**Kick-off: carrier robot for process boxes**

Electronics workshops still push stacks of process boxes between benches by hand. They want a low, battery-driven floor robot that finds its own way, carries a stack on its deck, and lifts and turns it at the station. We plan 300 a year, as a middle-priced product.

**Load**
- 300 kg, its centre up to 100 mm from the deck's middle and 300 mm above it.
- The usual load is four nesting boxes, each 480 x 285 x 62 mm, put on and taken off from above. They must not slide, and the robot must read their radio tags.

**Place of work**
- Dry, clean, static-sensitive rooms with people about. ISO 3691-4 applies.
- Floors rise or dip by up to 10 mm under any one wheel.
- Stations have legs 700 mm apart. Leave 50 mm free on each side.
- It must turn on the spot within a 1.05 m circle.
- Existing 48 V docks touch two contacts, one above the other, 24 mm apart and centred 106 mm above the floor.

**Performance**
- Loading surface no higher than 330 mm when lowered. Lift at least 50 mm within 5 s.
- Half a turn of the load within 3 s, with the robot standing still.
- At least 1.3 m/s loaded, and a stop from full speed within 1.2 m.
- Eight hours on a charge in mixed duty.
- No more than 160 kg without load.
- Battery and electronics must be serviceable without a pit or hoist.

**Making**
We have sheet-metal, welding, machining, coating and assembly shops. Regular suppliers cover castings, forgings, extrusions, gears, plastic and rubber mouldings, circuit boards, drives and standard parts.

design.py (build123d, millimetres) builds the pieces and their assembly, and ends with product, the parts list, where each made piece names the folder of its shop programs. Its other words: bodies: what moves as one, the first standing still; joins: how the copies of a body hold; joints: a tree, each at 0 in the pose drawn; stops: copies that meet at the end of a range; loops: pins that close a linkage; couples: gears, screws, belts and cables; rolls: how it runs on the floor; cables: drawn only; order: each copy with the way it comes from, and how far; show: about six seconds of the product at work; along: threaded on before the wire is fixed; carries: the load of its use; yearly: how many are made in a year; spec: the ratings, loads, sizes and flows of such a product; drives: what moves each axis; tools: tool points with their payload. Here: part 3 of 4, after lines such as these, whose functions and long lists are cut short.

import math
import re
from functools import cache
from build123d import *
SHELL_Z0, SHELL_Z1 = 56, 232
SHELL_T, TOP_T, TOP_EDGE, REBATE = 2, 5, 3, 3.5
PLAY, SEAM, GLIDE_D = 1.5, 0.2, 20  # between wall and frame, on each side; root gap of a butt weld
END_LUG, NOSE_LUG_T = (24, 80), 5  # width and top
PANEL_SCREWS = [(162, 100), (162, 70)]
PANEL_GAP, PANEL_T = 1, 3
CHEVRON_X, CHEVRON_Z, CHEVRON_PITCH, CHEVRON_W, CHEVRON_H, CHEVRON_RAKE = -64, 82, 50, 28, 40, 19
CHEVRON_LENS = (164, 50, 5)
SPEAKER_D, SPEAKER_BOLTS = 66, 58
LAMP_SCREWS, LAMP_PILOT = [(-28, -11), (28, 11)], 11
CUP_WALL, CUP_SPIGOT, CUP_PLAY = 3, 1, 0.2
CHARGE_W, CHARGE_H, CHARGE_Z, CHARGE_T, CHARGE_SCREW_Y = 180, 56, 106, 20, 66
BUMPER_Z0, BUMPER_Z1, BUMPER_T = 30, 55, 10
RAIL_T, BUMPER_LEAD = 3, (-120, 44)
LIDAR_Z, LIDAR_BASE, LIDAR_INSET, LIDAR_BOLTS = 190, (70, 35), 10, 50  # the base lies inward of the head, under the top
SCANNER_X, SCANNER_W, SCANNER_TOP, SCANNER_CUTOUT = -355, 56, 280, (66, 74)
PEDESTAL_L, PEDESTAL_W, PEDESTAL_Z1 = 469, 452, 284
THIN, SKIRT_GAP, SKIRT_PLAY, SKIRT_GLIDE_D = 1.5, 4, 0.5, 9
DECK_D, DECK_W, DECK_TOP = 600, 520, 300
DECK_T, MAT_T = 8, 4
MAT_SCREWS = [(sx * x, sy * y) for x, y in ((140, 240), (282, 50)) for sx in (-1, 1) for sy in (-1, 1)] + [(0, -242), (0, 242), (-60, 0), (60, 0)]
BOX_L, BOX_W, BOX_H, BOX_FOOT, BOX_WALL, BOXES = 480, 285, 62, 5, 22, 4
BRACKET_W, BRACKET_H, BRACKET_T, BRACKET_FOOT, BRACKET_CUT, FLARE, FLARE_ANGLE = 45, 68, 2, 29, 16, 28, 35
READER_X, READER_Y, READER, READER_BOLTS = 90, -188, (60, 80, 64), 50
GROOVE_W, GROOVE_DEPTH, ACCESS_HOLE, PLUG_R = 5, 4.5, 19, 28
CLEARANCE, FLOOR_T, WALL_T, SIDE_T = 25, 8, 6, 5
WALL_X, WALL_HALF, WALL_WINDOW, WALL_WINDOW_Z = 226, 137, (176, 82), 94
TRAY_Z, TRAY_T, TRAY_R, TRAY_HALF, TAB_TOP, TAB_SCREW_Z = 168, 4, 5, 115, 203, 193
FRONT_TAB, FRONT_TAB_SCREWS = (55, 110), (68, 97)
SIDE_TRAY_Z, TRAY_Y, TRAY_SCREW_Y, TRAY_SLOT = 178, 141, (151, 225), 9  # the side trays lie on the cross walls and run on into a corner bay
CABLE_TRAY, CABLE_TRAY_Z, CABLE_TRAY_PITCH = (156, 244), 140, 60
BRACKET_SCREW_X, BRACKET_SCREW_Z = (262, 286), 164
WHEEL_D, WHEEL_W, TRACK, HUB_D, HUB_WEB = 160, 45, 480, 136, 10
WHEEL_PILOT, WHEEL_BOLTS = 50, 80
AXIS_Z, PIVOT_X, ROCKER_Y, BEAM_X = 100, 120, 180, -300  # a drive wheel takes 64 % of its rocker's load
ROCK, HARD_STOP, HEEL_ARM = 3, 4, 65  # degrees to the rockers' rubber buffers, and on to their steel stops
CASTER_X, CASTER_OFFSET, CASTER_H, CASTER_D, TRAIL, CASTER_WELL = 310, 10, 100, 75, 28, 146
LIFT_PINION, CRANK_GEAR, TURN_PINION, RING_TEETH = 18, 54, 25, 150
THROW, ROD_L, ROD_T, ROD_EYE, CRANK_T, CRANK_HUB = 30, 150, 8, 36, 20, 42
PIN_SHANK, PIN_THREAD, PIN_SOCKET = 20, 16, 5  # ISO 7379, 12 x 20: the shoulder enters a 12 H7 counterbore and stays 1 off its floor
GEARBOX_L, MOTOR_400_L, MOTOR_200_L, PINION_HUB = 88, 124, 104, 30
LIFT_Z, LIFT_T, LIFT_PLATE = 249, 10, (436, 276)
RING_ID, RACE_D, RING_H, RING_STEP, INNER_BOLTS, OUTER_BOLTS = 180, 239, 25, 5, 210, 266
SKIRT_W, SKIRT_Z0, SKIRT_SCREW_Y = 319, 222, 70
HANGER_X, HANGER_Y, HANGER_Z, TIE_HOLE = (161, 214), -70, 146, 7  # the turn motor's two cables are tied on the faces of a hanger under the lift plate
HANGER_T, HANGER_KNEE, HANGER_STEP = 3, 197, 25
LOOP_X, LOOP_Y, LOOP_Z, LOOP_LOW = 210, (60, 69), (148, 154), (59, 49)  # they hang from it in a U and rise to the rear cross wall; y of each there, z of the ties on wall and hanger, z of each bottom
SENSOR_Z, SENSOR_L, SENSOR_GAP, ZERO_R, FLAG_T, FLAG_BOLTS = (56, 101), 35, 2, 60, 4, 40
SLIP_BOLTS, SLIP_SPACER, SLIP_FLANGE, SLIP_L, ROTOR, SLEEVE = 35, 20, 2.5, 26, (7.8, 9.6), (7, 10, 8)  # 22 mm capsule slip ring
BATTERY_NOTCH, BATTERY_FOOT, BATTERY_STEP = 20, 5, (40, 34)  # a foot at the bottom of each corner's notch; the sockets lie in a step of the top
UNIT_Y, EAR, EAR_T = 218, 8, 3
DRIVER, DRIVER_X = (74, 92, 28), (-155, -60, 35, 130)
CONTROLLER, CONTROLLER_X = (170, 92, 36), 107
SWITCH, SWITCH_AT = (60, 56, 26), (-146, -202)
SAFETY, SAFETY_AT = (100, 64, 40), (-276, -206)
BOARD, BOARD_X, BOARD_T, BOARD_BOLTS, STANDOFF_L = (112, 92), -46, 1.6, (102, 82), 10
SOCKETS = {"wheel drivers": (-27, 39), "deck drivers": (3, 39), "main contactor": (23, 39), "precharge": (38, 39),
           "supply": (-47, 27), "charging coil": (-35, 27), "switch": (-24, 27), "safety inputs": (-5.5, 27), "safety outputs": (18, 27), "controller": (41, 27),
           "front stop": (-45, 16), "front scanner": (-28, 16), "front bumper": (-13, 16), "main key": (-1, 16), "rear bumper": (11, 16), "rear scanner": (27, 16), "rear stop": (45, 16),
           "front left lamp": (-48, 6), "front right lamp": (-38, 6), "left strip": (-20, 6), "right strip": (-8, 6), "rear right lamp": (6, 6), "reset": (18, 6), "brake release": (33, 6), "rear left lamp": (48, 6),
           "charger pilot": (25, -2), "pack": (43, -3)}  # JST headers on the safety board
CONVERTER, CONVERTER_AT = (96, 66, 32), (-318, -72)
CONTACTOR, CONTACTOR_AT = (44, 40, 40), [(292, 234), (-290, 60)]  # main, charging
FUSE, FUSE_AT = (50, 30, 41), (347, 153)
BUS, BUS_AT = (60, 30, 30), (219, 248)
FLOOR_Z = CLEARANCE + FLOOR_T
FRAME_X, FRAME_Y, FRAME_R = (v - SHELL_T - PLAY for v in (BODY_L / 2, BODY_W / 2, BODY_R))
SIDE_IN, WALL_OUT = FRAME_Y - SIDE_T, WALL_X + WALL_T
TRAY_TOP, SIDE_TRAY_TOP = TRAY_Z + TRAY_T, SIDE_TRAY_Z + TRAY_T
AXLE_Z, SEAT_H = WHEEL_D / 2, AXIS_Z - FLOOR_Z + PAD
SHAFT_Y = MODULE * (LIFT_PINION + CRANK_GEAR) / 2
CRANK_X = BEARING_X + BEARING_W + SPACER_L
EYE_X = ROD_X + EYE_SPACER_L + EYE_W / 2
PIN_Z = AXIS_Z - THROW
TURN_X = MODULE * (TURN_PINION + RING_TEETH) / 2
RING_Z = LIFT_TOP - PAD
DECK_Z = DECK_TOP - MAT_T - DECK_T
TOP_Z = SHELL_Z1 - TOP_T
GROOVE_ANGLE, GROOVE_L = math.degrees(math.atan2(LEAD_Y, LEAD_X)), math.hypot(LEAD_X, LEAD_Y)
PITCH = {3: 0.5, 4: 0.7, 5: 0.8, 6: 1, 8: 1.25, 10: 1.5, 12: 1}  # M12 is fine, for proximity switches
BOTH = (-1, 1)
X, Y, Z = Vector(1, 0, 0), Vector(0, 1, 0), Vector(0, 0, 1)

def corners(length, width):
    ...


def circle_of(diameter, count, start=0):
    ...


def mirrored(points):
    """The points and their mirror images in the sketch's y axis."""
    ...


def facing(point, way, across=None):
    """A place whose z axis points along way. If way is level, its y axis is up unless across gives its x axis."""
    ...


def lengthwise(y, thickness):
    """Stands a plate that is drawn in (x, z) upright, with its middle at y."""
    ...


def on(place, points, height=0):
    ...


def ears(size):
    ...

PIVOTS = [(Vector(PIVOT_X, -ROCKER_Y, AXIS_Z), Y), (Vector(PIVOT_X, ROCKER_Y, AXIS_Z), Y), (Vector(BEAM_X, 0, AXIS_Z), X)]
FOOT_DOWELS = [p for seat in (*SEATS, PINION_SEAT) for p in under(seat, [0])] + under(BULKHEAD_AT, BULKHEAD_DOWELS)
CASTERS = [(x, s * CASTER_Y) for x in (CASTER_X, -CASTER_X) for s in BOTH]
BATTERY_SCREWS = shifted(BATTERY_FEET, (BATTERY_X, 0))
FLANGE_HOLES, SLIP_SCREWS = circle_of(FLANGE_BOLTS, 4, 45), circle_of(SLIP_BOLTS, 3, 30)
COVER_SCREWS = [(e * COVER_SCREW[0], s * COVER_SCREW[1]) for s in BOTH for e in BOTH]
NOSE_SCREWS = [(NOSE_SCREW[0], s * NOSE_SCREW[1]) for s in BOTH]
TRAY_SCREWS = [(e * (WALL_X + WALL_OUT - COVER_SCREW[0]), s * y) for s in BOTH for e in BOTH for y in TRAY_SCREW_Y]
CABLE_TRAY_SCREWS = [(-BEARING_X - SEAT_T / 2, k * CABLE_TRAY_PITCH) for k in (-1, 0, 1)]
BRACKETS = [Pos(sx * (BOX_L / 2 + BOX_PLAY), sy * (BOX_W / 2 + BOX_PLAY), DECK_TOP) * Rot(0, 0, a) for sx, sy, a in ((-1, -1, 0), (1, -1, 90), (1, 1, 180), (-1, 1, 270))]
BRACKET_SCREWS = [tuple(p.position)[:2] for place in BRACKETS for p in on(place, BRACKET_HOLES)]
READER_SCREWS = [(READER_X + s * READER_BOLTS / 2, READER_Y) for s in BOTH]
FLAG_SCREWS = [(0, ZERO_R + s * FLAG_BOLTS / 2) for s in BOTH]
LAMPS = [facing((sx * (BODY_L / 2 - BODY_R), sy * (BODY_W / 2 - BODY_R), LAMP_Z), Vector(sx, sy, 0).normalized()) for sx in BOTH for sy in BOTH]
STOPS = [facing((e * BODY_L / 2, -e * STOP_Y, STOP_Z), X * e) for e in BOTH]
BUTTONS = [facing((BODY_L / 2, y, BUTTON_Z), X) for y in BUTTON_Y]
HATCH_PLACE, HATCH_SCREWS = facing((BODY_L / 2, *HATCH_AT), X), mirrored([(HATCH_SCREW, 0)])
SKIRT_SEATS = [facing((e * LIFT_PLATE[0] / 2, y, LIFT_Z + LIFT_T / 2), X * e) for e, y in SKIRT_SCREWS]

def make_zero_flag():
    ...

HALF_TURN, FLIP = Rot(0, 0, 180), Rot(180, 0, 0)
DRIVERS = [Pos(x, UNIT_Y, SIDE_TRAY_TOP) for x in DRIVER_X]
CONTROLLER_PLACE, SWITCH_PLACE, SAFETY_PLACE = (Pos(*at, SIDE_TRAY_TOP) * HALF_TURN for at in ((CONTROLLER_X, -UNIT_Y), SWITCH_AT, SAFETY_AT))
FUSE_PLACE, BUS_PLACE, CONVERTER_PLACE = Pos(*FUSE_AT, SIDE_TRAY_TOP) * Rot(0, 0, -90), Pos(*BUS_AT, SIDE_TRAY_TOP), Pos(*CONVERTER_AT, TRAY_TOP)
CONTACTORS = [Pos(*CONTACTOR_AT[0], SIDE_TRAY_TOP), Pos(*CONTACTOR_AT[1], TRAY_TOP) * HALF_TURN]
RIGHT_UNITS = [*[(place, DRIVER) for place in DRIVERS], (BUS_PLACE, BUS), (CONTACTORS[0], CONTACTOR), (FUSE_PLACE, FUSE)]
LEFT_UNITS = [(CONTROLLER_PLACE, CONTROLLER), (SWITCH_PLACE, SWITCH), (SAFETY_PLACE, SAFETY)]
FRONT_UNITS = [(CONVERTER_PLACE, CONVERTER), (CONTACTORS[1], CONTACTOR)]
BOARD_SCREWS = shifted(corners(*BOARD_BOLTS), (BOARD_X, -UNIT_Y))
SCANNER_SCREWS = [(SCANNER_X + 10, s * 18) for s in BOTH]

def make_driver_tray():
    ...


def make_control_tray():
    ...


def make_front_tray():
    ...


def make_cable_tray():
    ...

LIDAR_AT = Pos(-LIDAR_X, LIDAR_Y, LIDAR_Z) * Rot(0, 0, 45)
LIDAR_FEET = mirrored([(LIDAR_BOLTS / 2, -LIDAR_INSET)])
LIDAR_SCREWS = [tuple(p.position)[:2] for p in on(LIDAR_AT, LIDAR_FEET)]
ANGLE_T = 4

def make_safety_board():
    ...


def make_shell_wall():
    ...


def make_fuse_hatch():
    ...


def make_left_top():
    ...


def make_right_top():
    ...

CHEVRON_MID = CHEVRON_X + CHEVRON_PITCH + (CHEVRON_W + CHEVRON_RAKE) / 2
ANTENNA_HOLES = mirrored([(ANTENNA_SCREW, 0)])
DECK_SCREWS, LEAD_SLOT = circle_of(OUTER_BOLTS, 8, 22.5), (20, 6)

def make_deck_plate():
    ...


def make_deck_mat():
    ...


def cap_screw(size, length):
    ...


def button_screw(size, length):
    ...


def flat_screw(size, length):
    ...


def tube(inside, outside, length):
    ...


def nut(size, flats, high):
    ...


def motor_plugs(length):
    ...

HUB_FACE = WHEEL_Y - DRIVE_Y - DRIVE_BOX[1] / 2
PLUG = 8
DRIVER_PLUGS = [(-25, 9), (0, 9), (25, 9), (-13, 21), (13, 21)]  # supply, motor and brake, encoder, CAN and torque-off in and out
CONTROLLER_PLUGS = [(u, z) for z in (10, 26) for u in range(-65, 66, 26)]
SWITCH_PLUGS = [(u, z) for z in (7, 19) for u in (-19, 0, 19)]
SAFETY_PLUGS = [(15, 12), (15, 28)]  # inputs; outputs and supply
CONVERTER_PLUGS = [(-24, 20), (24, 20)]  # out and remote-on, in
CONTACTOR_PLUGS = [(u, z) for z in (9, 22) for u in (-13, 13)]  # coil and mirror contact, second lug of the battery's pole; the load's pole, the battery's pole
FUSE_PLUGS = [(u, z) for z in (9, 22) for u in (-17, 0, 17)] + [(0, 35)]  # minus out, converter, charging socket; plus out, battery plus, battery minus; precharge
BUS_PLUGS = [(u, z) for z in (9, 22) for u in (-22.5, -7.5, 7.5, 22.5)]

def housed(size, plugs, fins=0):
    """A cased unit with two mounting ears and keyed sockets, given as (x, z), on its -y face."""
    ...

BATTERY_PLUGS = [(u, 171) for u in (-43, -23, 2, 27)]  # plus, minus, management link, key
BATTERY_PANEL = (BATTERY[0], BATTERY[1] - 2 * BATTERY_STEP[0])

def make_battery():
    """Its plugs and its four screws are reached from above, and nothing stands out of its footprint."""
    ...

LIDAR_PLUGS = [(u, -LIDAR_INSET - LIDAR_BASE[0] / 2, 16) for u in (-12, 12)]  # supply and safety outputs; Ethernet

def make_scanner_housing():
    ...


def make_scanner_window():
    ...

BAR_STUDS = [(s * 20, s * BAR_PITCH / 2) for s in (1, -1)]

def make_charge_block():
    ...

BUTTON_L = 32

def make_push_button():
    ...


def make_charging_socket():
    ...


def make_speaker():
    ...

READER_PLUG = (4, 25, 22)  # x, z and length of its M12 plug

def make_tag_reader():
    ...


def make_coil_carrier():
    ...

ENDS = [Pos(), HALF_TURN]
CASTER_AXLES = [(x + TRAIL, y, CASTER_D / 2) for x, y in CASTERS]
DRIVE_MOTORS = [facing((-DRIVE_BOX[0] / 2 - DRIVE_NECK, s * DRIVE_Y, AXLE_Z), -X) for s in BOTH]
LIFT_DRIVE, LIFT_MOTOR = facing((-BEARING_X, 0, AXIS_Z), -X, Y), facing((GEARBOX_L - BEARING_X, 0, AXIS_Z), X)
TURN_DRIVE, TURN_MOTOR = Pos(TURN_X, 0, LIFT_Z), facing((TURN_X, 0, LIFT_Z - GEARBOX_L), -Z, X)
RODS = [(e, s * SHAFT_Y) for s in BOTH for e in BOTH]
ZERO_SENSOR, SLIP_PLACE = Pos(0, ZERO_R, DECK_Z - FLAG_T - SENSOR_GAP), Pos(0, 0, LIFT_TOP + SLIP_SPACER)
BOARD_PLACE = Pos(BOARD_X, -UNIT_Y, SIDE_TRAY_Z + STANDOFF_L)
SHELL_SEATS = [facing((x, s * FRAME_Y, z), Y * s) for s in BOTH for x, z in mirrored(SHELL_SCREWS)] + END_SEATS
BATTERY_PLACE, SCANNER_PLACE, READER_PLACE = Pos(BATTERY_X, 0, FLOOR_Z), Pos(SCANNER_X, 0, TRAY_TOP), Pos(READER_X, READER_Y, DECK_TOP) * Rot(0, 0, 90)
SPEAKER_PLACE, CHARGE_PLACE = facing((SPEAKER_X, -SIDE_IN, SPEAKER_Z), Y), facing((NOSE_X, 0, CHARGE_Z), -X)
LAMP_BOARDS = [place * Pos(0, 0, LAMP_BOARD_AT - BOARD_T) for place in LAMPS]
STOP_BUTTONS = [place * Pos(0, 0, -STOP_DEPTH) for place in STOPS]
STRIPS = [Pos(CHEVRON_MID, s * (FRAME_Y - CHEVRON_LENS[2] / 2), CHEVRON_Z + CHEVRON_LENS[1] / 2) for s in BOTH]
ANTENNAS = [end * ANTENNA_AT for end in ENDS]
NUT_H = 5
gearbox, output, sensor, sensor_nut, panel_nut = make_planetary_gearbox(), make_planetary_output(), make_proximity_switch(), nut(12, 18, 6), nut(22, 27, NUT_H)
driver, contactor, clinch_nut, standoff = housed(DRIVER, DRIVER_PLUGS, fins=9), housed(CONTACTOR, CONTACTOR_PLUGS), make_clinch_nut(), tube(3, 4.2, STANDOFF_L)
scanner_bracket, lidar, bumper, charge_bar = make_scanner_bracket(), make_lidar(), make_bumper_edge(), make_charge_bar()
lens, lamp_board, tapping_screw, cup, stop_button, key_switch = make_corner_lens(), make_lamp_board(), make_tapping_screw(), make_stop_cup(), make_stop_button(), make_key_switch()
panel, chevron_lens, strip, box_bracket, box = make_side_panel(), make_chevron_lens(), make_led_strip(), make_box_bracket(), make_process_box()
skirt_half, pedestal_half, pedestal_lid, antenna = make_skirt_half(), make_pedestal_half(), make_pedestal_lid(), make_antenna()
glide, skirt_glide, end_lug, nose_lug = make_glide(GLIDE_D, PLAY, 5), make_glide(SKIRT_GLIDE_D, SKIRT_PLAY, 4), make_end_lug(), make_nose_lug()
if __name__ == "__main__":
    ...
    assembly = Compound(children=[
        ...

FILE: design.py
        *[p * cap_screw(4, 30) for p in on(SLIP_PLACE, SLIP_SCREWS, SLIP_FLANGE)],  # Slip ring screw
        Pos(0, 0, DECK_Z + DECK_T - GROOVE_DEPTH - SLEEVE[2]) * tube(*SLEEVE),  # Rotor sleeve-1
        *[Pos(0, 0, SKIRT_Z0) * end * skirt_half for end in ENDS],  # Skirt half
        *[place * skirt_glide for place in SKIRT_SEATS],  # Skirt glide
        *[place * Pos(0, 0, SKIRT_PLAY + THIN) * button_screw(4, 8) for place in SKIRT_SEATS],  # Skirt screw
        Pos(0, 0, SIDE_TRAY_Z) * make_control_tray(),  # Control tray-1
        Pos(0, 0, SIDE_TRAY_Z) * make_driver_tray(),  # Driver tray-1
        Pos(0, 0, TRAY_Z) * make_front_tray(),  # Front tray-1
        *[Pos(x, y, SIDE_TRAY_TOP) * button_screw(5, 10) for x, y in TRAY_SCREWS],  # Tray screw
        *[facing((-WALL_OUT - TRAY_T, s * y, TAB_SCREW_Z), -X) * button_screw(5, 10) for s in BOTH for y in FRONT_TAB_SCREWS],  # Tray screw
        Pos(0, 0, CABLE_TRAY_Z) * make_cable_tray(),  # Cable tray-1
        *[Pos(x, y, CABLE_TRAY_Z + TRAY_T) * button_screw(5, 10) for x, y in CABLE_TRAY_SCREWS],  # Cable tray screw
        *[place * driver for place in DRIVERS],  # Servo driver
        CONTROLLER_PLACE * housed(CONTROLLER, CONTROLLER_PLUGS, fins=19),  # Controller-1
        SWITCH_PLACE * housed(SWITCH, SWITCH_PLUGS),  # Network switch-1
        SAFETY_PLACE * housed(SAFETY, SAFETY_PLUGS),  # Safety controller-1
        CONVERTER_PLACE * housed(CONVERTER, CONVERTER_PLUGS, fins=11),  # Converter-1
        *[place * contactor for place in CONTACTORS],  # Contactor
        FUSE_PLACE * housed(FUSE, FUSE_PLUGS),  # Main fuse-1
        BUS_PLACE * housed(BUS, BUS_PLUGS),  # Distribution block-1
        *[p * cap_screw(4, 8) for place, size in RIGHT_UNITS + LEFT_UNITS + FRONT_UNITS for p in on(place, ears(size), EAR_T)],  # Unit screw
        *[p * FLIP * clinch_nut for place in ANTENNAS for p in on(place, ANTENNA_HOLES, -THIN)],  # Clinch nut
        *[p * FLIP * clinch_nut for p in on(HATCH_PLACE, HATCH_SCREWS, -SHELL_T)],  # Clinch nut
        *[Pos(x, y, SIDE_TRAY_Z) * standoff for x, y in BOARD_SCREWS],  # Standoff
        BOARD_PLACE * make_safety_board(),  # Safety board-1
        *[p * button_screw(3, 6) for p in on(BOARD_PLACE, corners(*BOARD_BOLTS), BOARD_T)],  # Board screw
        BATTERY_PLACE * make_battery(),  # Battery-1
        *[Pos(x, y, FLOOR_Z + BATTERY_FOOT) * cap_screw(6, 12) for x, y in BATTERY_SCREWS],  # Battery screw
        *[Pos(0, 0, LIDAR_Z) * end * scanner_bracket for end in ENDS],  # Scanner bracket
        *[end * facing((-x, SIDE_IN - ANGLE_T, BRACKET_SCREW_Z), -Y) * cap_screw(4, 8) for end in ENDS for x in BRACKET_SCREW_X],  # Scanner bracket screw
        *[end * LIDAR_AT * lidar for end in ENDS],  # Laser scanner

        *[end * facing((x, y, LIDAR_Z - ANGLE_T), -Z) * cap_screw(4, 10) for end in ENDS for x, y in LIDAR_SCREWS],  # Scanner screw
        SCANNER_PLACE * make_scanner_housing(),  # Obstacle scanner-1
        SCANNER_PLACE * make_scanner_window(),  # Obstacle scanner window-1
        *[facing((x, y, TRAY_Z), -Z) * cap_screw(4, 10) for x, y in SCANNER_SCREWS],  # Scanner screw
        SPEAKER_PLACE * make_speaker(),  # Speaker-1
        *[p * cap_screw(4, 8) for p in on(SPEAKER_PLACE, corners(SPEAKER_BOLTS, SPEAKER_BOLTS), 4)],  # Speaker screw
        *[Pos(0, 0, BUMPER_Z0) * end * bumper for end in ENDS],  # Bumper edge
        *[end * pedestal_half for end in ENDS],  # Pedestal half
        *[Pos(0, 0, PEDESTAL_Z1 - THIN) * end * pedestal_lid for end in ENDS],  # Pedestal lid
        *[place * antenna for place in ANTENNAS],  # Antenna
        *[p * cap_screw(4, 10) for place in ANTENNAS for p in on(place, ANTENNA_HOLES, 6)],  # Antenna screw
        Pos() * make_shell_wall(),  # Shell wall-1
        *[Pos(x, y, TOP_Z - NOSE_LUG_T) * nose_lug for x, y in NOSE_SCREWS],  # Nose lug
        Pos(0, 0, TOP_Z) * make_left_top(),  # Left top-1
        Pos(0, 0, TOP_Z) * make_right_top(),  # Right top-1
        *[Pos(x, y, SHELL_Z1) * button_screw(5, 10) for x, y in COVER_SCREWS + NOSE_SCREWS],  # Cover screw
        *[place * glide for place in SHELL_SEATS],  # Glide
        *[place * Pos(0, 0, PLAY + SHELL_T) * button_screw(4, 8) for place in SHELL_SEATS],  # Shell screw
        HATCH_PLACE * make_fuse_hatch(),  # Fuse hatch-1
        *[p * button_screw(4, 6) for p in on(HATCH_PLACE, HATCH_SCREWS, SHELL_T)],  # Hatch screw
        *[place * lens for place in LAMPS],  # Corner lens
        *[place * lamp_board for place in LAMP_BOARDS],  # Lamp board
        *[p * FLIP * tapping_screw for place in LAMP_BOARDS for p in on(place, LAMP_SCREWS)],  # Lamp screw
        *[place * cup for place in STOPS],  # Stop cup
        *[place * stop_button for place in STOP_BUTTONS],  # Stop button
        *[place * key_switch for place in (BUTTONS[0], BUTTONS[3])],  # Key switch
        BUTTONS[1] * make_charging_socket(),  # Charging socket-1
        BUTTONS[2] * make_push_button(),  # Push button-1
        *[place * Pos(0, 0, -CUP_WALL - NUT_H) * panel_nut for place in STOP_BUTTONS],  # Panel nut
        *[place * Pos(0, 0, -SHELL_T - NUT_H) * panel_nut for place in BUTTONS],  # Panel nut
        *[lengthwise(s * (FRAME_Y + PANEL_T / 2), PANEL_T) * panel for s in BOTH],  # Side panel
        *[lengthwise(s * (FRAME_Y - CHEVRON_LENS[2] / 2), CHEVRON_LENS[2]) * Pos(CHEVRON_MID, CHEVRON_Z) * chevron_lens for s in BOTH],  # Chevron lens
        *[place * strip for place in STRIPS],  # LED strip
        *[facing((x, s * (FRAME_Y + PANEL_T), z), Y * s) * button_screw(5, 8) for s in BOTH for x, z in mirrored(PANEL_SCREWS)],  # Panel screw
        CHARGE_PLACE * make_charge_block(),  # Charging block-1
        *[CHARGE_PLACE * end * charge_bar for end in ENDS],  # Charging bar
        *[p * FLIP * nut(6, 10, 5.2) for p in on(CHARGE_PLACE, BAR_STUDS)],  # Terminal nut
        *[p * button_screw(5, 16) for p in on(CHARGE_PLACE, mirrored([(CHARGE_SCREW_Y, 0)]), CHARGE_T - 10)],  # Charging block screw
        Pos(0, 0, DECK_Z) * make_deck_plate(),  # Deck plate-1
        *[Pos(x, y, DECK_Z + DECK_T) * flat_screw(8, 25) for x, y in DECK_SCREWS],  # Deck screw
        Pos(0, ZERO_R, DECK_Z - FLAG_T) * make_zero_flag(),  # Zero flag-1
        *[facing((x, y, DECK_Z - FLAG_T), -Z) * button_screw(5, 10) for x, y in FLAG_SCREWS],  # Flag screw
        Pos(0, 0, DECK_TOP - MAT_T) * make_deck_mat(),  # Deck mat-1
        *[Pos(x, y, DECK_TOP) * flat_screw(4, 12) for x, y in MAT_SCREWS],  # Mat screw
        *[place * box_bracket for place in BRACKETS],  # Box bracket
        *[Pos(x, y, DECK_TOP + BRACKET_T) * button_screw(5, 14) for x, y in BRACKET_SCREWS],  # Box bracket screw
        READER_PLACE * make_tag_reader(),  # Tag reader-1
        *[facing((x, y, DECK_Z), -Z) * flat_screw(4, 20) for x, y in READER_SCREWS],  # Reader screw
        *[Pos(0, 0, DECK_TOP + BOX_FOOT + k * BOX_H) * box for k in range(BOXES)],  # Process box
        Pos(0, 0, DECK_TOP + BOX_FOOT + (BOXES - 1) * BOX_H + 10) * make_coil_carrier(),  # Coil carrier-1
    ])


# ---------------------------------------------------------------- harness
BEND = 3.5  # radius, in cable diameters
RED, BLUE, BLACK, ORANGE, GREEN, GREY, VIOLET, YELLOW = (f"{colour} rubber" for colour in ("#b3201c", "#1f3f8f", "black", "#e07020", "#2e7d46", "#8a8d92", "#6a3d8f", "#e2b81e"))


def spot(place, *at):
    return (place * Pos(*at)).position


def outlet(place, size, plug, face=-1):
    return spot(place, plug[0], face * (size[1] / 2 + PLUG), plug[1])


def on_board(name):
    return spot(BOARD_PLACE, *SOCKETS[name], BOARD_T)


def on_driver(k, plug):
    return outlet(DRIVERS[k], DRIVER, DRIVER_PLUGS[plug])


def on_controller(plug):
    return outlet(CONTROLLER_PLACE, CONTROLLER, CONTROLLER_PLUGS[plug])


def on_switch(plug):
    return outlet(SWITCH_PLACE, SWITCH, SWITCH_PLUGS[plug])


def on_safety(plug):
    return outlet(SAFETY_PLACE, SAFETY, SAFETY_PLUGS[plug])


def on_bus(plug):
    return outlet(BUS_PLACE, BUS, BUS_PLUGS[plug])


def on_fuse(plug):
    return outlet(FUSE_PLACE, FUSE, FUSE_PLUGS[plug])


def on_contactor(k, plug):
    return outlet(CONTACTORS[k], CONTACTOR, CONTACTOR_PLUGS[plug])


def on_lidar(k, plug):
    return spot(ENDS[k] * LIDAR_AT * Pos(0, -PLUG), *LIDAR_PLUGS[plug])


def behind(place, up=0):
    return spot(place, 0, up, -BUTTON_L)


def on_converter(plug):
    return outlet(CONVERTER_PLACE, CONVERTER, CONVERTER_PLUGS[plug])


def on_battery(plug):
    return outlet(BATTERY_PLACE, BATTERY_PANEL, BATTERY_PLUGS[plug], 1)


def on_motor(place, length, plug, aside=0):
    u, v, z = motor_plugs(length)[plug]
    return spot(place, u + aside, v + PLUG, z)


LEAD_Z = DECK_Z + DECK_T - GROOVE_DEPTH + 2.1
LEAD_RISE = spot(Rot(0, 0, GROOVE_ANGLE), GROOVE_L - 5, 0, LEAD_Z)
READER_END = spot(READER_PLACE, READER_PLUG[0], -READER[1] / 2 - READER_PLUG[2], READER_PLUG[1])


def laid(body, d, start, runs, *end):
    """Points and directions along straight runs with round corners. "y150 z200" runs to y = 150, then to z = 200."""
    path = [start]
    for run in runs.split():
        path.append(Vector(*(dict(zip("xyz", path[-1])) | {axis: float(to) for axis, to in re.findall(r"([xyz])([-\d.]+)", run)}).values()))
    path += end
    ways = [(b - a).normalized() for a, b in zip(path, path[1:])]
    points = [(start, ways[0])]
    for corner, a, b in zip(path[1:], ways, ways[1:]):
        half = math.radians(a.get_angle(b)) / 2
        leg, rise = BEND * d * math.tan(half), BEND * d * (1 / math.cos(half) - 1)
        points += [(corner - a * leg, a), (corner + (b - a).normalized() * rise, (a + b).normalized()), (corner + b * leg, b)]
    points.append((path[-1], ways[-1]))
    return [[body, p, way] for k, (p, way) in enumerate(points) if k == 0 or (p - points[k - 1][0]).length > 0.5]


def cable(d, finish, start, runs, end, body="chassis"):
    return {"d": d, "finish": finish, "through": laid(body, d, start, runs, end)}


def trailing(d, finish, start, runs, body, end, end_runs):
    """A cable to a moving body. It is laid from both ends, and hangs free between the last ties."""
    return {"d": d, "finish": finish, "through": laid("chassis", d, start, runs) + [[body, p, -way] for body, p, way in reversed(laid(body, d, end, end_runs))]}


def looped(d, finish, plug, runs, k):
    """A cable to the turn motor. It is tied on the cross wall and on the hanger only, and the U between them is free: its bottom, given with the lift down, rolls up by half the stroke."""
    lead = Vector(LOOP_X, HANGER_Y + (HANGER_T + d + 1) / 2 * (1, -1)[k], LOOP_Z[1])
    wall = Vector(WALL_X - d / 2 - 0.5, LOOP_Y[k], LOOP_Z[0])
    whole = trailing(d, finish, plug, f"{runs} x{wall.X} y{wall.Y} z{wall.Z}", "lift", on_motor(TURN_MOTOR, MOTOR_200_L, k, -5), f"y{lead.Y} x166z186 x{lead.X} z{lead.Z}")
    across = Vector(lead.X - wall.X, lead.Y - wall.Y)
    whole["through"].insert(sum(body == "chassis" for body, *_ in whole["through"]), ["chassis", Vector(wall.X, wall.Y, LOOP_LOW[k]) + across / 2, across.normalized()])
    return whole


# ---------------------------------------------------------------- the product
def named(name, first, last=None):
    return [f"{name}-{k}" for k in range(first, (last or first) + 1)]


def share(name, count, k):
    """The k-th set of count copies."""
    return named(name, count * (k - 1) + 1, count * k)


def made(name, material, finish):
    return {name: {"folder": name.lower().replace(" ", "_"), "material": material, "finish": finish}}


def bought(what, finish, grams, material="steel", **more):
    return {"bought": what, "finish": finish, "material": material, "grams": grams, **more}


def threads(places, size, depth, male=False, pitch=None):
    return [{"male": male, "d": size, "pitch": pitch or PITCH[size], "from": p.position, "to": (p * Pos(0, 0, -depth)).position} for p in places]


def put(copies, way, travel):
    return {"put": copies.split(", ") if isinstance(copies, str) else copies, "from": way, "travel": travel}


def group(name, steps):
    return {"group": name, "steps": [{"put": steps[0].split(", ")}, *steps[1:]]}


def built(name, steps, way, travel):
    return [group(name, steps), put("@" + name, way, travel)]


def hinge(name, base, at, axis, **more):
    return {"name": name, "type": "hinge", "on": base, "moves": name, "at": at, "axis": axis, **more}


STEEL, S355, ALLOY, SHEET_ALU, PLATE_ALU = "mild steel S235", "structural steel S355", "alloy steel 42CrMo4", "aluminium 5052-H32", "aluminium 6061-T6"
FRAME_PAINT, WHITE = "#23262b paint", "#e9eaec paint"
DRIVE_UNIT = "servo gearmotor 48 V 400 W, right-angle planetary gearbox 16:1, brake 24 V, 17-bit encoder"
LIFT_UNIT = "servo gearmotor 48 V 400 W, planetary gearbox 50:1, brake 24 V 2 N m, absolute encoder"
TURN_UNIT = "servo gearmotor 48 V 200 W, planetary gearbox 30:1, brake 24 V, 17-bit encoder"
CASTER_UNIT, EYE_UNIT, SLIP_UNIT = "twin-wheel swivel caster 75 mm, 200 kg, antistatic tread", "spherical plain bearing GE12C", "capsule slip ring 22 mm, 6 x 2 A"
RING_UNIT, SCANNER_UNIT, CHARGE_UNIT = "sealed four-point slewing bearing, 50 kN axial, external gear module 2, 150 teeth", "obstacle laser scanner 24 V 4 W", "charging brush plate, 2 poles, 60 V 35 A"
GEARBOX_THREADS, BARREL_THREAD = threads(on(Pos(), FLANGE_HOLES), 5, 12), threads([Pos()], 22, 14, True, 1)
# Screws and nuts in metal are set with medium threadlocker, except those of covers, battery and terminals.
SCREWS = {
    "ISO10642 M8x20": ["Seat screw"], "ISO10642 M8x25": ["Deck screw"], "ISO10642 M4x12": ["Mat screw"], "ISO4762 M10x25": ["Post screw"], "ISO4762 M8x25": ["Ring screw"],
    "ISO4762 M8x90": ["Drive screw"], "ISO4762 M8x16": ["Caster screw"], "ISO4762 M6x12": ["Battery screw"], "ISO4762 M5x25": ["Lift drive screw"], "ISO4762 M5x16": ["Wheel screw", "Bushing screw"],
    "ISO4762 M4x30": ["Slip ring screw"], "ISO4762 M4x10": ["Scanner screw", "Antenna screw"], "ISO4762 M4x8": ["Unit screw", "Speaker screw", "Scanner bracket screw"],
    "ISO7380 M5x20": ["Turn drive screw"], "ISO7380 M5x16": ["Charging block screw"], "ISO7380 M5x14": ["Box bracket screw"], "ISO7380 M5x10": ["Flag screw", "Tray screw", "Cable tray screw", "Cover screw"], "ISO7380 M5x8": ["Panel screw"],
    "ISO10642 M4x20": ["Reader screw"], "ISO7380 M4x8": ["Skirt screw", "Shell screw"], "ISO7380 M4x6": ["Hatch screw"], "ISO7380 M3x6": ["Board screw"], "ISO4026 M4x6": ["Set screw"], "TAPPING 2.9x9.5": ["Lamp screw"],
    "ISO2338 6x16": ["Seat dowel", "Ring dowel", "Drive dowel"], "ISO4035 M12x1": ["Switch nut"], "ISO4032 M6": ["Terminal nut"], "CLINCH M4": ["Clinch nut"], "STANDOFF M3x10": ["Standoff"], "BEARING 6004": ["Bearing outer ring", "Bearing inner ring"],
    "BEARING 6805": ["Pinion bearing outer ring", "Pinion bearing inner ring"],
}
BRIGHT = ("Shell screw", "Hatch screw", "Panel screw", "Cover screw", "Box bracket screw", "Charging block screw", "Mat screw")
SIDES = [(1, "left", -1), (2, "right", 1)]
CASTER_NAMES = ["rear left", "rear right", "front left", "front right"]
CARRIERS = ["left rocker", "right rocker", "front beam"]
ROD_NAMES = ["front left rod", "rear left rod", "front right rod", "rear right rod"]


def caster(k):
    return [f"Caster plate-{k}", f"Caster top-{k}", *share("Caster screw", 4, k)]


def pivot(k):
    return [f"Pivot pin-{k}", *share("Bearing inner ring", 2, k)]


def caster_steps(k):
    return [put(f"Caster top-{k}, Caster fork-{k}, Caster wheel-{k}", -Z, 40), put(share("Caster screw", 4, k), -Z, 120)]


def pivot_steps(k):
    axis = PIVOTS[k - 1][1]
    steps = [put(f"Pivot pin-{k}", axis, 60)]
    for j, s in zip((2 * k - 1, 2 * k), BOTH):
        steps += built(f"seat {j}", [f"Bearing seat-{j}", put(f"Bearing outer ring-{j}, Bearing inner ring-{j}", axis * -s, 20)], axis * s, 20)
    return steps


def rocker_steps(k, side, s):
    return built(f"{side} suspension", [
        f"Rocker arm-{k}", put(f"Motor plate-{k}", -Z, 20), put(f"Caster plate-{k}", X, 40), put(share("Drive dowel", 2, k), -Z, 15), *pivot_steps(k), *caster_steps(k),
        put(f"Drive gearbox-{k}, Drive motor-{k}, Drive output-{k}", -Z, 90), put(share("Drive screw", 4, k), -Z, 100),
        *built(f"{side} tyred wheel", [f"Wheel hub-{k}", {"put": [f"Tyre-{k}"], "in_place": "poured"}], Y * s, 40), put(share("Wheel screw", 8, k), Y * s, 60)], Z, 260)


def crank_steps(k):
    front, rear = 5 + 2 * k, 6 + 2 * k
    return [put(f"Bearing outer ring-{front}, Bearing inner ring-{front}", X, 20), put(f"Crankshaft-{k}", X, 60),
            *built(f"seat {6 + k}", [f"Bearing seat-{6 + k}", put(f"Bearing outer ring-{rear}, Bearing inner ring-{rear}", -X, 20)], X, 50),
            put(f"Spacer-{2 * k - 1}", -X, 40), put(f"Spacer-{2 * k}", X, 40), put(share("Key", 2, k), Z, 15), put(f"Crank gear-{k}", -X, 30), put(f"Circlip-{k}", -X, 10),
            put(f"Crank-{k}", X, 30), put(f"Set screw-{k + 2}", Z, 15)]


def rod_steps(k):
    way = X * RODS[k - 1][0]
    return [put(f"Eye spacer-{k + 4}", way, 10), *built(f"rod {k}", [f"Rod-{k}", *[put(f"Eye race-{j}, Eye ball-{j}", way, 15) for j in (k, k + 4)]], way, 20),
            put(f"Shoulder screw-{k + 4}", way, 40), put(f"Eye spacer-{k}", way * -1, 10)]


def cover_steps(k, side, s):
    steps = [f"{side.title()} top-1", put(f"Pedestal half-{k}", Z, 10), put(f"Pedestal lid-{k}", Z, 10), put(share("Clinch nut", 2, k), X * -s, 10), put(f"Antenna-{k}", X * s, 20), put(share("Antenna screw", 2, k), X * s, 25)]
    return [*built(f"{side} cover", steps, Z, 60), put([*share("Cover screw", 2, k), f"Cover screw-{k + 4}"], Z, 15)]


def lamp_steps(k):
    inward = (LAMPS[k - 1] * Pos(0, 0, -1)).position - LAMPS[k - 1].position
    return built(f"lamp {k}", [f"Corner lens-{k}", put(f"Lamp board-{k}", inward, 20), put(share("Lamp screw", 2, k), inward, 12)], inward, 30)


product = {
    "name": "Latent lifting AMR, 300 kg, with a rotating deck for process boxes",
    "yearly": 300,
    "pieces": {
        **{k: v for name in ("Floor plate", "Cross wall", "Side frame", "Long rib", "Guide shelf", "Nose plate", "Bumper rail", "Cover lug", "End lug", "Scanner bracket") for k, v in made(name, STEEL, FRAME_PAINT).items()},
        **{k: v for name in ("Rocker arm", "Front beam", "Motor plate", "Caster plate", "Lift plate", "Lift rib") for k, v in made(name, S355, "#5d6672 paint").items()},
        **made("Cable hanger", STEEL, "#5d6672 paint"),
        **{k: v for name in ("Bearing seat", "Pinion seat", "Lift bulkhead", "Crank", "Rod") for k, v in made(name, S355, "zinc steel").items()},
        **{k: v for name in ("Pivot pin", "Crankshaft", "Wheel hub") for k, v in made(name, "steel C45", "blackened steel").items()},
        **{k: v for name in ("Crank gear", "Lift pinion", "Turn pinion", "Eye spacer") for k, v in made(name, ALLOY, "blackened steel").items()},
        **{k: v for name in ("Control tray", "Driver tray", "Front tray", "Cable tray") for k, v in made(name, SHEET_ALU, "aluminium").items()},
        **made("Spacer", "free-cutting steel 11SMnPb30", "blackened steel"),
        **made("Tyre", "rubber NBR", "#c4552b rubber"),
        **made("Zero flag", STEEL, "zinc steel"),
        **{k: v for name in ("Shell wall", "Nose lug", "Left top", "Right top", "Pedestal half", "Pedestal lid", "Fuse hatch") for k, v in made(name, SHEET_ALU, WHITE).items()},
        **made("Skirt half", "steel DC01", "#b9bbbd paint"), **made("Side panel", SHEET_ALU, "#1c2430 paint"),
        **made("Chevron lens", "acrylic", "#dce8f2 plastic"), **made("Corner lens", "PC", "#ffffff plastic"), **made("Stop cup", PLATE_ALU, "#e2b81e paint"),
        **made("Deck plate", PLATE_ALU, "#17191d paint"), **made("Deck mat", "phenolic laminate", "#2a2a2d plastic"), **made("Box bracket", "stainless steel 304", "stainless steel"),
        **made("Safety board", "FR4", "green plastic"), **made("Lamp board", "FR4", "white plastic"),
        **{name: {"bought": standard, **({"finish": "stainless steel"} if name in BRIGHT else {})} for standard, names in SCREWS.items() for name in names},
        "Shoulder screw": bought("shoulder screw ISO 7379, 12 x 20, M10", "blackened steel", 43, threads=threads([Pos(0, 0, -PIN_SHANK)], 10, PIN_THREAD, True)),
        "Key": bought("parallel key DIN 6885 B 6 x 6 x 14", "steel", 4), "Circlip": bought("circlip DIN 471 20 x 1.2", "blackened steel", 1.3, "spring steel", flexible=True),
        "Edge liner": bought("self-adhesive edge strip 10 x 1.5, cut to length", "black rubber", 5, "rubber EPDM"),
        "Glide": bought("self-adhesive nylon glide washer 20 x 1.5, bevelled", "white plastic", 0.4, "PA6"), "Skirt glide": bought("self-adhesive nylon glide washer 9 x 0.5, bevelled", "white plastic", 0.02, "PA6"),
        "Eye race": bought(EYE_UNIT, "steel", 7), "Eye ball": bought(EYE_UNIT, "chrome", 10),
        "Rubber buffer": bought("rubber buffer 20 x 30 with M6 x 8 stud", "black rubber", 20, "rubber NR", threads=threads([Pos()], 6, FLOOR_T, True)),
        "Caster top": bought(CASTER_UNIT, "zinc steel", 380), "Caster fork": bought(CASTER_UNIT, "zinc steel", 320), "Caster wheel": bought(CASTER_UNIT, "#3b3d42 plastic", 230, "polyurethane"),
        "Drive gearbox": bought(DRIVE_UNIT, "aluminium", 1900, "aluminium"),
        "Drive motor": bought(DRIVE_UNIT, "black paint", 1600, "aluminium"),
        "Drive output": bought(DRIVE_UNIT, "steel", 700, threads=threads(on(Pos(), circle_of(WHEEL_BOLTS, 8)), 5, HUB_FACE - 0.5)),
        "Lift gearbox": bought(LIFT_UNIT, "aluminium", 1100, threads=GEARBOX_THREADS), "Lift motor": bought(LIFT_UNIT, "black paint", 1600, "aluminium"), "Lift output": bought(LIFT_UNIT, "steel", 80),
        "Turn gearbox": bought(TURN_UNIT, "aluminium", 1100, threads=GEARBOX_THREADS), "Turn motor": bought(TURN_UNIT, "black paint", 1200, "aluminium"), "Turn output": bought(TURN_UNIT, "steel", 80),
        "Guide post": bought("hardened and ground linear shaft 25 h6 x 203, one end tapped M10", "chrome", 765, threads=threads([Pos()], 10, 24)),
        "Linear bushing": bought("flanged linear ball bushing LMK25LUU", "steel", 540),
        "Slewing inner ring": bought(RING_UNIT, "steel", 3500), "Slewing gear ring": bought(RING_UNIT, "steel", 4700, threads=threads(on(Pos(), DECK_SCREWS, RING_H), 8, 20)),
        "Slip ring": bought(SLIP_UNIT, "black plastic", 22, "plastic"), "Slip ring rotor": bought(SLIP_UNIT, "black plastic", 6, "plastic"),
        "Slip ring spacer": bought("spacer tube 4.3 x 8 x 20", "aluminium", 2, "aluminium"), "Rotor sleeve": bought("silicone tube 7 x 10, cut to 8", "#b5482f rubber", 0.4, "silicone"),
        "Proximity switch": bought("inductive proximity switch M12 x 1, 24 V PNP, 4 mm", "chrome", 25, "brass", threads=threads([Pos()], 12, SENSOR_L, True)),
        "Servo driver": bought("servo driver 48 V 15 A, 35 A peak, CANopen, quick-stop input, two-channel safe torque off, encoder output, brake output", "#2b2e34 paint", 260, "aluminium"),
        "Controller": bought("navigation controller 24 V 15 W with inertial sensor, wireless client, CAN, I/O and audio output", "#3d5a80 paint", 750, "aluminium"),
        "Safety controller": bought("configurable safety controller 24 V 5 W, PL e: 20 pulse-tested inputs with safety-edge and speed monitoring, 14 safe outputs, CANopen", "#e2b81e plastic", 320, "plastic"),
        "Network switch": bought("Ethernet switch, 5 ports, 24 V 2 W, with sensor supply", "#4a4f57 paint", 150, "aluminium"),
        "Converter": bought("DC-DC converter 48 V to 24 V 150 W with remote-on input", "aluminium", 380, "aluminium"),
        "Contactor": bought("sealed DC contactor 60 V 100 A, coil 24 V 3 W, with mirror contact", "black plastic", 190, "plastic"),
        "Main fuse": bought("fuse box 58 V with minus bar: MIDI fuse 40 A, and behind it blade fuses 2 A, 5 A and 15 A", "black plastic", 100, "plastic"),
        "Distribution block": bought("fused power distribution block 58 V 80 A with minus bar: four blade fuses 15 A, one 2 A", "#8d9199 plastic", 120, "plastic"),
        "Battery": bought("LiFePO4 battery pack 48 V 20 Ah, 60 A peak, with BMS protection, thermistor and key-switched output", "#2f5f9e paint", 10000),
        "Laser scanner": bought("safety laser scanner, IEC 61496 type 3, PL d, 270 degrees, 8 cases of fields to 3 m on three input pairs, reference contour, two OSSD outputs, Ethernet, 24 V 5 W", "#14171d plastic", 520, "plastic",
                                threads=threads([facing((x, y, 0), -Z) for x, y in LIDAR_FEET], 4, 8)),
        "Obstacle scanner": bought(SCANNER_UNIT, "#e07f2a paint", 300, "aluminium", threads=threads([facing((x - SCANNER_X, y, 0), -Z) for x, y in SCANNER_SCREWS], 4, 8)),
        "Obstacle scanner window": bought(SCANNER_UNIT, "#14171d plastic", 30, "plastic"),
        "Speaker": bought("speaker 66 mm, 8 ohm 5 W", "black plastic", 110, "plastic"),
        "Antenna": bought("panel antenna, 2.4 and 5 GHz", "#14171d plastic", 70, "plastic"),
        "Bumper edge": bought("safety edge profile 25 x 10, four-wire, self-adhesive, cut to length", "#26262a rubber", 305, "rubber EPDM"),
        "Stop button": bought("emergency stop button 22 mm, 2 NC, 24 V 3 A", "#b3201c plastic", 35, "plastic", threads=BARREL_THREAD),
        "Key switch": bought("key switch 22 mm, 2 NO and 1 NC, 60 V 3 A", "chrome", 45, "zinc", threads=BARREL_THREAD),
        "Push button": bought("push button 22 mm, 1 NO, 24 V 3 A", "stainless steel", 35, "stainless steel", threads=BARREL_THREAD),
        "Charging socket": bought("touch-proof panel socket 22 mm for a hand charger, 2 poles, 60 V 15 A, with a pilot switch (1 NC)", "black plastic", 25, "plastic", threads=BARREL_THREAD),
        "Panel nut": bought("panel nut M22 x 1", "chrome", 9, "brass", threads=threads([Pos(0, 0, NUT_H)], 22, NUT_H, pitch=1)),
        "LED strip": bought("self-adhesive LED strip 24 V 1 W, 156 x 5", "white plastic", 3, "plastic"),
        "Charging block": bought(CHARGE_UNIT, "#1b1d22 plastic", 200, "plastic"), "Charging bar": bought(CHARGE_UNIT, "#8f7f73 paint", 70, "copper", threads=threads([Pos(*BAR_STUDS[0], 2)], 6, 12, True)),
        "Tag reader": bought("RFID read head 24 V 2 W with M12 plug", "#d3d0cb plastic", 260, "plastic", threads=threads([facing((0, s * READER_BOLTS / 2, 0), -Z) for s in BOTH], 4, 10)),
        "Process box": bought("stacking process box 480 x 285 x 62", "#efeae6 plastic", 150, "expanded polystyrene", prop=True),
        "Coil carrier": bought("carrier with coil assemblies", "#5a3a34 plastic", 900, "plastic", prop=True),
    },
    "bodies": {
        "chassis": ["Floor plate-1"],
        **{f"{side} rocker": [f"Rocker arm-{k}", f"Motor plate-{k}", f"Drive gearbox-{k}", f"Drive motor-{k}", *share("Drive screw", 4, k), *share("Drive dowel", 2, k), *caster(k), *pivot(k)] for k, side, s in SIDES},
        "front beam": ["Front beam-1", *caster(3), *caster(4), *pivot(3)],
        **{f"{side} wheel": [f"Drive output-{k}", f"Wheel hub-{k}", f"Tyre-{k}", *share("Wheel screw", 8, k)] for k, side, s in SIDES},
        **{f"{name} swivel": [f"Caster fork-{k}"] for k, name in enumerate(CASTER_NAMES, 1)},
        **{f"{name} caster": [f"Caster wheel-{k}"] for k, name in enumerate(CASTER_NAMES, 1)},
        "lift pinion": ["Lift output-1", "Lift pinion-1", "Set screw-1", "Pinion bearing inner ring-1"],
        **{f"{side} lift crank": [f"Crankshaft-{k}", f"Crank gear-{k}", f"Crank-{k}", *share("Key", 2, k), *share("Eye ball", 2, k), *share("Eye spacer", 2, k), *share("Shoulder screw", 2, k), *share("Spacer", 2, k),
                                  f"Circlip-{k}", f"Set screw-{k + 2}", *share("Bearing inner ring", 2, 3 + k)] for k, side, s in SIDES},
        **{name: [f"Rod-{k}", f"Eye race-{k}", f"Eye race-{k + 4}"] for k, name in enumerate(ROD_NAMES, 1)},
        "lift": ["Lift plate-1", *named("Lift rib", 1, 2), "Cable hanger-1", *named("Eye ball", 5, 8), *named("Eye spacer", 5, 8), *named("Shoulder screw", 5, 8), *named("Guide post", 1, 4), *named("Post screw", 1, 4), "Turn gearbox-1", "Turn motor-1",
                 *named("Turn drive screw", 1, 4), "Slewing inner ring-1", *named("Ring dowel", 1, 2), *named("Ring screw", 1, 8), "Slip ring-1", *named("Slip ring screw", 1, 3), "Proximity switch-3",
                 *named("Slip ring spacer", 1, 3), "Switch nut-3", *named("Skirt half", 1, 2), *named("Skirt glide", 1, 4), *named("Skirt screw", 1, 4)],
        "turn pinion": ["Turn output-1", "Turn pinion-1", "Set screw-2"],
        "turntable": ["Slewing gear ring-1", "Deck plate-1", *named("Deck screw", 1, 8), "Zero flag-1", *named("Flag screw", 1, 2), "Slip ring rotor-1", "Rotor sleeve-1", "Deck mat-1", *named("Mat screw", 1, len(MAT_SCREWS)),
                      *named("Box bracket", 1, 4), *named("Box bracket screw", 1, 8), "Tag reader-1", *named("Reader screw", 1, 2), *named("Process box", 1, BOXES), "Coil carrier-1"],
    },
    "joins": [
        # MIG fillets, in a fixture
        *[["Floor plate-1", copy, "weld"] for copy in (*named("Cross wall", 1, 2), *named("Side frame", 1, 2), *named("Long rib", 1, 2), *named("Bumper rail", 1, 2), "Nose plate-1", *named("End lug", 1, 4))],
        *[[f"Cross wall-{k}", copy, "weld"] for k in (1, 2) for copy in (*named("Side frame", 1, 2), *named("Long rib", 1, 2), f"Guide shelf-{k}", f"Cover lug-{k}", f"Cover lug-{k + 2}", *share("Cover lug", 2, k + 2), *share("Cover lug", 2, k + 4))],
        *[[f"Rocker arm-{k}", f"{name}-{k}", "weld"] for k in (1, 2) for name in ("Motor plate", "Caster plate")],
        *[["Front beam-1", copy, "weld"] for copy in named("Caster plate", 3, 4)],
        *[["Lift plate-1", copy, "weld"] for copy in (*named("Lift rib", 1, 2), "Cable hanger-1")],
        ["Bumper rail-1", "Bumper rail-2", "weld"],  # butted at the middle of each side
        ["Skirt half-1", "Skirt half-2", "weld"],  # TIG, round a copy of the lift plate, ground flush
        *[[f"Pedestal half-{k}", copy, "weld"] for k, side, s in SIDES for copy in (f"{side.title()} top-1", f"Pedestal lid-{k}")],  # TIG, ground flush
        *[["Shell wall-1", copy, "weld"] for copy in (*named("Stop cup", 1, 2), *named("Nose lug", 1, 2))],  # TIG, from inside
        *[[copy, "Floor plate-1", "press"] for copy in named("Seat dowel", 1, len(FOOT_DOWELS))],
        *[[copy, "Lift plate-1", "press"] for copy in named("Ring dowel", 1, 2)],
        *[[copy, f"Motor plate-{k}", "press"] for k in (1, 2) for copy in share("Drive dowel", 2, k)],
        *[[f"Pivot pin-{k}", arm, "press"] for k, arm in enumerate(("Rocker arm-1", "Rocker arm-2", "Front beam-1"), 1)],
        *[[f"Bearing inner ring-{k}", f"Pivot pin-{(k + 1) // 2}" if k <= 6 else f"Crankshaft-{(k - 5) // 2}", "press"] for k in range(1, 11)],
        ["Pinion bearing inner ring-1", "Lift pinion-1", "press"],
        *[[f"Eye race-{j}", f"Rod-{k}", "press"] for k in range(1, 5) for j in (k, k + 4)],
        *[[f"Tyre-{k}", f"Wheel hub-{k}", "overmould"] for k in (1, 2)],
        *[[copy, f"Pedestal half-{k}", "press"] for k in (1, 2) for copy in share("Clinch nut", 2, k)],
        *[[copy, "Shell wall-1", "press"] for copy in named("Clinch nut", 5, 6)],
        *[[copy, "Control tray-1", "press"] for copy in named("Standoff", 1, 4)],
        *[[copy, "Shell wall-1", "glue"] for copy in named("Corner lens", 1, 4)],
        *[[copy, f"Side frame-{k}", "glue"] for k in (1, 2) for copy in share("Glide", 6, k)],
        *[[f"Glide-{k + 12}", f"End lug-{k}", "glue"] for k in range(1, 5)],
        *[[copy, "Lift plate-1", "glue"] for copy in named("Skirt glide", 1, 4)],
        *[[f"{a}-{k}", f"{b}-{k}", "glue"] for k in (1, 2) for a, b in (("Chevron lens", "Side panel"), ("LED strip", "Chevron lens"), ("Bumper edge", "Bumper rail"), ("Edge liner", "Cross wall"))],
        *[["Rotor sleeve-1", copy, "press"] for copy in ("Slip ring rotor-1", "Deck plate-1")],
        ["Process box-1", "Deck mat-1", "rests"], ["Coil carrier-1", f"Process box-{BOXES}", "rests"],
        *[[f"Process box-{k + 1}", f"Process box-{k}", "rests"] for k in range(1, BOXES)],
    ],
    "joints": [
        *[hinge(name, "chassis", at, axis, range=[-ROCK, ROCK], holds_by="load") for name, (at, axis) in zip(CARRIERS, PIVOTS)],  # the floor sets them
        *[hinge(f"{side} wheel", f"{side} rocker", (0, s * TRACK / 2, AXLE_Z), Y) for k, side, s in SIDES],
        *[hinge(f"{name} swivel", CARRIERS[min(k, 2)], (*CASTERS[k], CASTER_H), Z) for k, name in enumerate(CASTER_NAMES)],
        *[hinge(f"{name} caster", f"{name} swivel", CASTER_AXLES[k], Y) for k, name in enumerate(CASTER_NAMES)],
        hinge("left lift crank", "chassis", (0, -SHAFT_Y, AXIS_Z), X, range=[0, 180]),
        hinge("lift pinion", "chassis", (-CRANK_X, 0, AXIS_Z), X),
        hinge("right lift crank", "chassis", (0, SHAFT_Y, AXIS_Z), X),
        *[hinge(name, f"{name.split()[1]} lift crank", (e * EYE_X, y, PIN_Z), X) for name, (e, y) in zip(ROD_NAMES, RODS)],
        {"name": "lift", "type": "slide", "on": "chassis", "moves": "lift", "at": (0, 0, LIFT_Z), "axis": Z, "range": [0, 2 * THROW]},
        hinge("turntable", "lift", (0, 0, DECK_Z), Z),
        hinge("turn pinion", "lift", (TURN_X, 0, RING_Z), Z),
    ],

    "stops": [*[{"joint": f"{side} rocker", "at": s * ROCK, "between": [f"Rocker arm-{k}", f"Rubber buffer-{2 * k - (s > 0)}"]} for k, side, _ in SIDES for s in BOTH],
              *[{"joint": "front beam", "at": s * ROCK, "between": ["Front beam-1", "Floor plate-1"]} for s in BOTH]],
    "loops": [{"between": [name, "lift"], "at": (e * EYE_X, y, PIN_Z + ROD_L), "axis": X} for name, (e, y) in zip(ROD_NAMES, RODS)],
    "couples": [
        {"follows": "lift pinion", "drive": "left lift crank", "ratio": -CRANK_GEAR / LIFT_PINION, "between": ["Lift pinion-1", "Crank gear-1"]},
        {"follows": "right lift crank", "drive": "lift pinion", "ratio": -LIFT_PINION / CRANK_GEAR, "between": ["Crank gear-2", "Lift pinion-1"]},
        {"follows": "turn pinion", "drive": "turntable", "ratio": -RING_TEETH / TURN_PINION, "between": ["Turn pinion-1", "Slewing gear ring-1"]},
    ],
    "rolls": {"along": -X, "wheels": [*[[f"{side} wheel", f"Tyre-{k}"] for k, side, s in SIDES], *[[f"{name} caster", f"Caster wheel-{k}"] for k, name in enumerate(CASTER_NAMES, 1)]]},
    "drives": [
        *[{"joint": f"{side} wheel", "by": [f"Drive gearbox-{k}", f"Drive output-{k}"], "rated": 18, "peak": 45, "speed": 1075, "brake": True} for k, side, s in SIDES],  # 1.27 N m x 16; 1.5 m/s
        {"joint": "left lift crank", "by": ["Lift gearbox-1", "Lift output-1"], "rated": 120, "peak": 240, "speed": 60, "brake": True},  # the gearbox's 40 N m x 3, for both shafts
        {"joint": "turntable", "by": ["Turn gearbox-1", "Turn output-1"], "rated": 90, "peak": 180, "speed": 90, "brake": True},  # 0.64 N m x 30 x 6
    ],
    # The rated load's centre lies within 100 of the deck's middle and 300 above it. The drives ramp up at 1 m/s2 (0.5 on a slope), and back out at 0.3 m/s with ramps of 0.5 m/s2. Each start creeps at 0.03 m/s over the first 100 mm.
    # Speed in curves is held to 0.3 m/s2 sideways. With the worst such load raised, a rocker unloads at 1.6 m/s2, or at 1.0 during a stop; the front beam's heel then brings the outer caster to bear.
    "tools": [{"on": "Deck mat-1", "at": (0, 0, DECK_TOP), "payload_kg": 300}],
    "carries": [{"on": ["Deck mat-1"], "newtons": 2950}],
    # Rails: 48 V from the battery through the 40 A fuse beside it and the main contactor (6 mm2) to the block, whose four 15 A fuses feed the drivers (21 A in all, 55 A peak; 1.5 mm2 to each driver and motor).
    #   Before the contactor closes, the safety board fills the drivers from the fuse box's 2 A outlet through 47 ohm for 1 s. Braking power goes into the pack, whose charge ends at 90 %.
    #   24 V, 6 A from the converter (5 A fuse, ahead of the contactor) through the safety board's 6.3 A fuse to its four branch fuses:
    #   2 A for the brakes and their key, 2 A for controller and switch, 2 A for safety controller, safety scanners and reset, 1 A for the lamps and the charging contactor's coil.
    #   58 V, 20 A from the charging bars through their own contactor; 58 V, 10 A from the hand charger's socket through a 15 A fuse and no contactor, which also wakes a flat robot.
    #   One contact of the main key switches the pack's output, the other the converter's remote-on: with the key off a hand charger fills the pack, and controls and contactors stay dead.
    # Drivers 1 to 4 take motor, brake and encoder of the right drive, left drive, lift and turntable. Wheel and deck drivers have a chain each, with CAN, run, two torque-off channels and 24 V for the brakes.
    # The safety controller reads both stop buttons, both bumpers and both laser scanners on two tested channels each, the wheels' speed, the contactor's mirror contact and the hand charger's pilot.
    #   A plug in the socket, or a broken pilot lead, keeps the wheels' torque off and their brakes shut; travel needs a reset afterwards.
    #   Every stop is category 1: run drops, the drivers ramp down at 1.35 m/s2, then torque goes off and the brakes close at rest. From 1.5 m/s that is 0.83 m, and the field is 1.5 m long;
    #   a straight stop needs a friction of 0.29 with the rated load centred, and 0.49 at its worst place; there, in a curve, a friction of 0.5 gives 1.05 m.
    #   A field stop ends by itself 2 s after the field clears; a stop button or bumper also drops the main contactor, and holds until reset is pressed and let go. The brake key frees the wheels only, with their torque off.
    # Three complementary pairs of safe outputs choose one of the scanners' eight cases, by the wheels' measured speed and the job: fast, medium, slow, curve, turn on the spot, docking, deck in the open, deck under a stand.
    #   Docking, up to 0.3 m/s in and out, is as wide as the bumpers and passes between a stand's legs. In the open, lift and turntable run at standstill while an arm's length round the robot is clear.
    #   Under a stand the same field guards the gap under the deck, less a taught window round each leg, which must be seen there as a reference contour; lift and turntable, which turns within 600, then run at standstill.
    # The three scanners' data go to the switch; proximity switches, battery, speaker, antennas and the tag reader (through the slip ring) to the controller; lamps to the board.
    # There is no fan. Static leaves through the casters' treads.
    "cables": [
        # Power
        cable(5, RED, on_battery(0), "y153", on_fuse(4)),  # battery plus to the fuse
        cable(5, BLUE, on_battery(1), "y136", on_fuse(5)),  # battery minus
        cable(5, RED, on_fuse(3), "x305", on_contactor(0, 3)),  # fuse to the main contactor
        cable(5, RED, on_contactor(0, 2), "y186 x241.5", on_bus(7)),  # main contactor to the block
        cable(5, BLUE, on_fuse(0), "x241.5", on_bus(3)),  # minus to the block
        cable(6, BLACK, on_bus(5), "y191 x154y133 x134 x102z172 x-124 x-144z191 x-180", on_driver(0, 0)),  # right drive driver, 48 V
        cable(6, BLACK, on_bus(1), "y159 x164 x146z209 x-28 y117z167 x-85 y141z191", on_driver(1, 0)),  # left drive driver, 48 V
        cable(6, BLACK, on_bus(0), "y215 x180y199 y167 x156z215 x112 x88z191 y123 x40 x10y153", on_driver(2, 0)),  # lift driver, 48 V
        cable(6, BLACK, on_bus(4), "y185 x152y141 x74 y85 x105z172 y117 y137z191", on_driver(3, 0)),  # turn driver, 48 V
        cable(5, RED, spot(CHARGE_PLACE, *BAR_STUDS[0], -10), "x-354 y26z164 y120 x-306 x-277z194", on_contactor(1, 2)),  # charging bar, plus
        cable(5, RED, on_contactor(0, 1), "y188 x259 y234 y260z217 x-233 z179 x-303y190 y112 y96z194", on_contactor(1, 3)),  # charging contactor, behind the fuse
        cable(5, BLUE, spot(CHARGE_PLACE, *BAR_STUDS[1], -10), "x-346 z164 x-240y126 z192 y146z212 x206 x226.5z191", on_bus(2)),  # charging bar, minus
        cable(5, BLACK, on_fuse(2), "x316 x292y112 z165 y138z138 x348 x360y125", behind(BUTTONS[1])),  # hand charger, 15 A
        cable(4, BLACK, on_fuse(1), "x234 x220y139 y-143 x-220 x-240z211 x-294 y-125z192", on_converter(1)),  # converter, 5 A
        cable(3, RED, on_fuse(6), "x289 x248y110 y-171 x201y-186z240 x30 x-3y-221z221", on_board("pack")),  # precharge, 2 A, ahead of the contactor
        # Motors
        trailing(6, ORANGE, on_driver(1, 1), "y128 y86z149 y-18 x22y-100 y-110", "left rocker", on_motor(DRIVE_MOTORS[0], MOTOR_400_L, 0, -5), "z145 x-110 x-70y-157z138 x-20"),  # left drive motor and brake
        trailing(5, GREEN, on_driver(1, 2), "y112 y70z149 y-34 x33y-102 y-110", "left rocker", on_motor(DRIVE_MOTORS[0], MOTOR_400_L, 1, 5), "z145 x-110 x-70y-166z138 x-20"),  # left drive encoder
        trailing(6, ORANGE, on_driver(0, 1), "y132 x-113z149 x-93 x-49y88 x22 y110", "right rocker", on_motor(DRIVE_MOTORS[1], MOTOR_400_L, 0, 5), "z145 x-110 x-70y157z138 x-20"),  # right drive motor and brake
        trailing(5, GREEN, on_driver(0, 2), "y156 x-54y80 z149 x33 y110", "right rocker", on_motor(DRIVE_MOTORS[1], MOTOR_400_L, 1, -5), "z145 x-110 x-70y166z138 x-20"),  # right drive encoder
        cable(6, ORANGE, on_driver(2, 1), "y142 x86 y116z165 y0", on_motor(LIFT_MOTOR, MOTOR_400_L, 0)),  # lift motor and brake
        cable(5, GREEN, on_driver(2, 2), "y152 y140z203 y52 x114 y0z151", on_motor(LIFT_MOTOR, MOTOR_400_L, 1)),  # lift encoder
        looped(6, ORANGE, on_driver(3, 1), "y134 x165 x192z174", 0),  # turn motor and brake: flexing cable, 250 free, radius 52 or more over the stroke
        looped(5, GREEN, on_driver(3, 2), "y145 x157y128z176 x170y134z157 x200z165", 1),  # turn encoder: flexing cable, 280 free, radius 61 or more
        # From the safety board
        cable(5, VIOLET, on_board("wheel drivers"), "z205 x-91z223 x-155 y-159z203 y131 x-168y143", on_driver(0, 3)),
        cable(5, VIOLET, on_driver(0, 4), "y146 x-73", on_driver(1, 3)),  # on to the left drive
        cable(4, VIOLET, on_board("deck drivers"), "z215 x-61y-161 y35 x22y119 y135 y147z203", on_driver(2, 3)),
        cable(4, VIOLET, on_driver(2, 4), "y148 x117", on_driver(3, 3)),  # on to the turntable
        cable(4, BLACK, on_board("supply"), "z213 x-139y-145 x-231 x-247y-129 x-321 x-342z192", on_converter(0)),
        cable(6, YELLOW, on_board("safety inputs"), "z219 x-74y-215 x-172 x-196z194 y-181 x-244y-133 x-291", on_safety(0)),
        cable(6, YELLOW, on_board("safety outputs"), "z221 x-182 x-216z187 y-143 x-266 x-291z210", on_safety(1)),
        cable(4, YELLOW, on_board("front scanner"), "z219 x-184 x-238y-148 y-58 y-46z206 y90", on_lidar(0, 0)),
        cable(4, YELLOW, on_board("rear scanner"), "z223 x201 x251y-152 x267 x283z206 x299", on_lidar(1, 0)),
        cable(5, GREY, on_board("controller"), "z233 x-41 y-171z213 y-145 x23 x42z192", on_controller(5)),
        cable(3, BLACK, on_board("switch"), "z215 y-153 x-96z189 x-127", on_switch(0)),
        cable(4, YELLOW, on_board("main contactor"), "z213 x11 x45y-145 x241 y175 x279 y197z191", on_contactor(0, 0)),
        cable(3, RED, on_board("precharge"), "z209 y-155 x14z187 x238 y-57 y-39z204 y197 x226.5y209", on_bus(6)),
        cable(3, BLACK, on_board("charging coil"), "z211 y-175z227 x-211 y-149z201 x-239 y101 x-259z181 x-277", on_contactor(1, 0)),
        cable(4, GREY, on_board("front stop"), "z215 y-178 x-129y-140 x-153 x-167z201 x-217 y145 x-311 x-323z188", behind(STOP_BUTTONS[0])),
        cable(4, GREY, on_board("rear stop"), "z223 x57y-260 x211 z188 x327y-145", behind(STOP_BUTTONS[1])),
        cable(3, BLACK, on_board("front bumper"), "z209 y-154 x-83z185 x-173 x-205y-186 x-223 y-162 x-339 x-381y-120 z44", spot(ENDS[0], -FRAME_X - RAIL_T, *BUMPER_LEAD)),
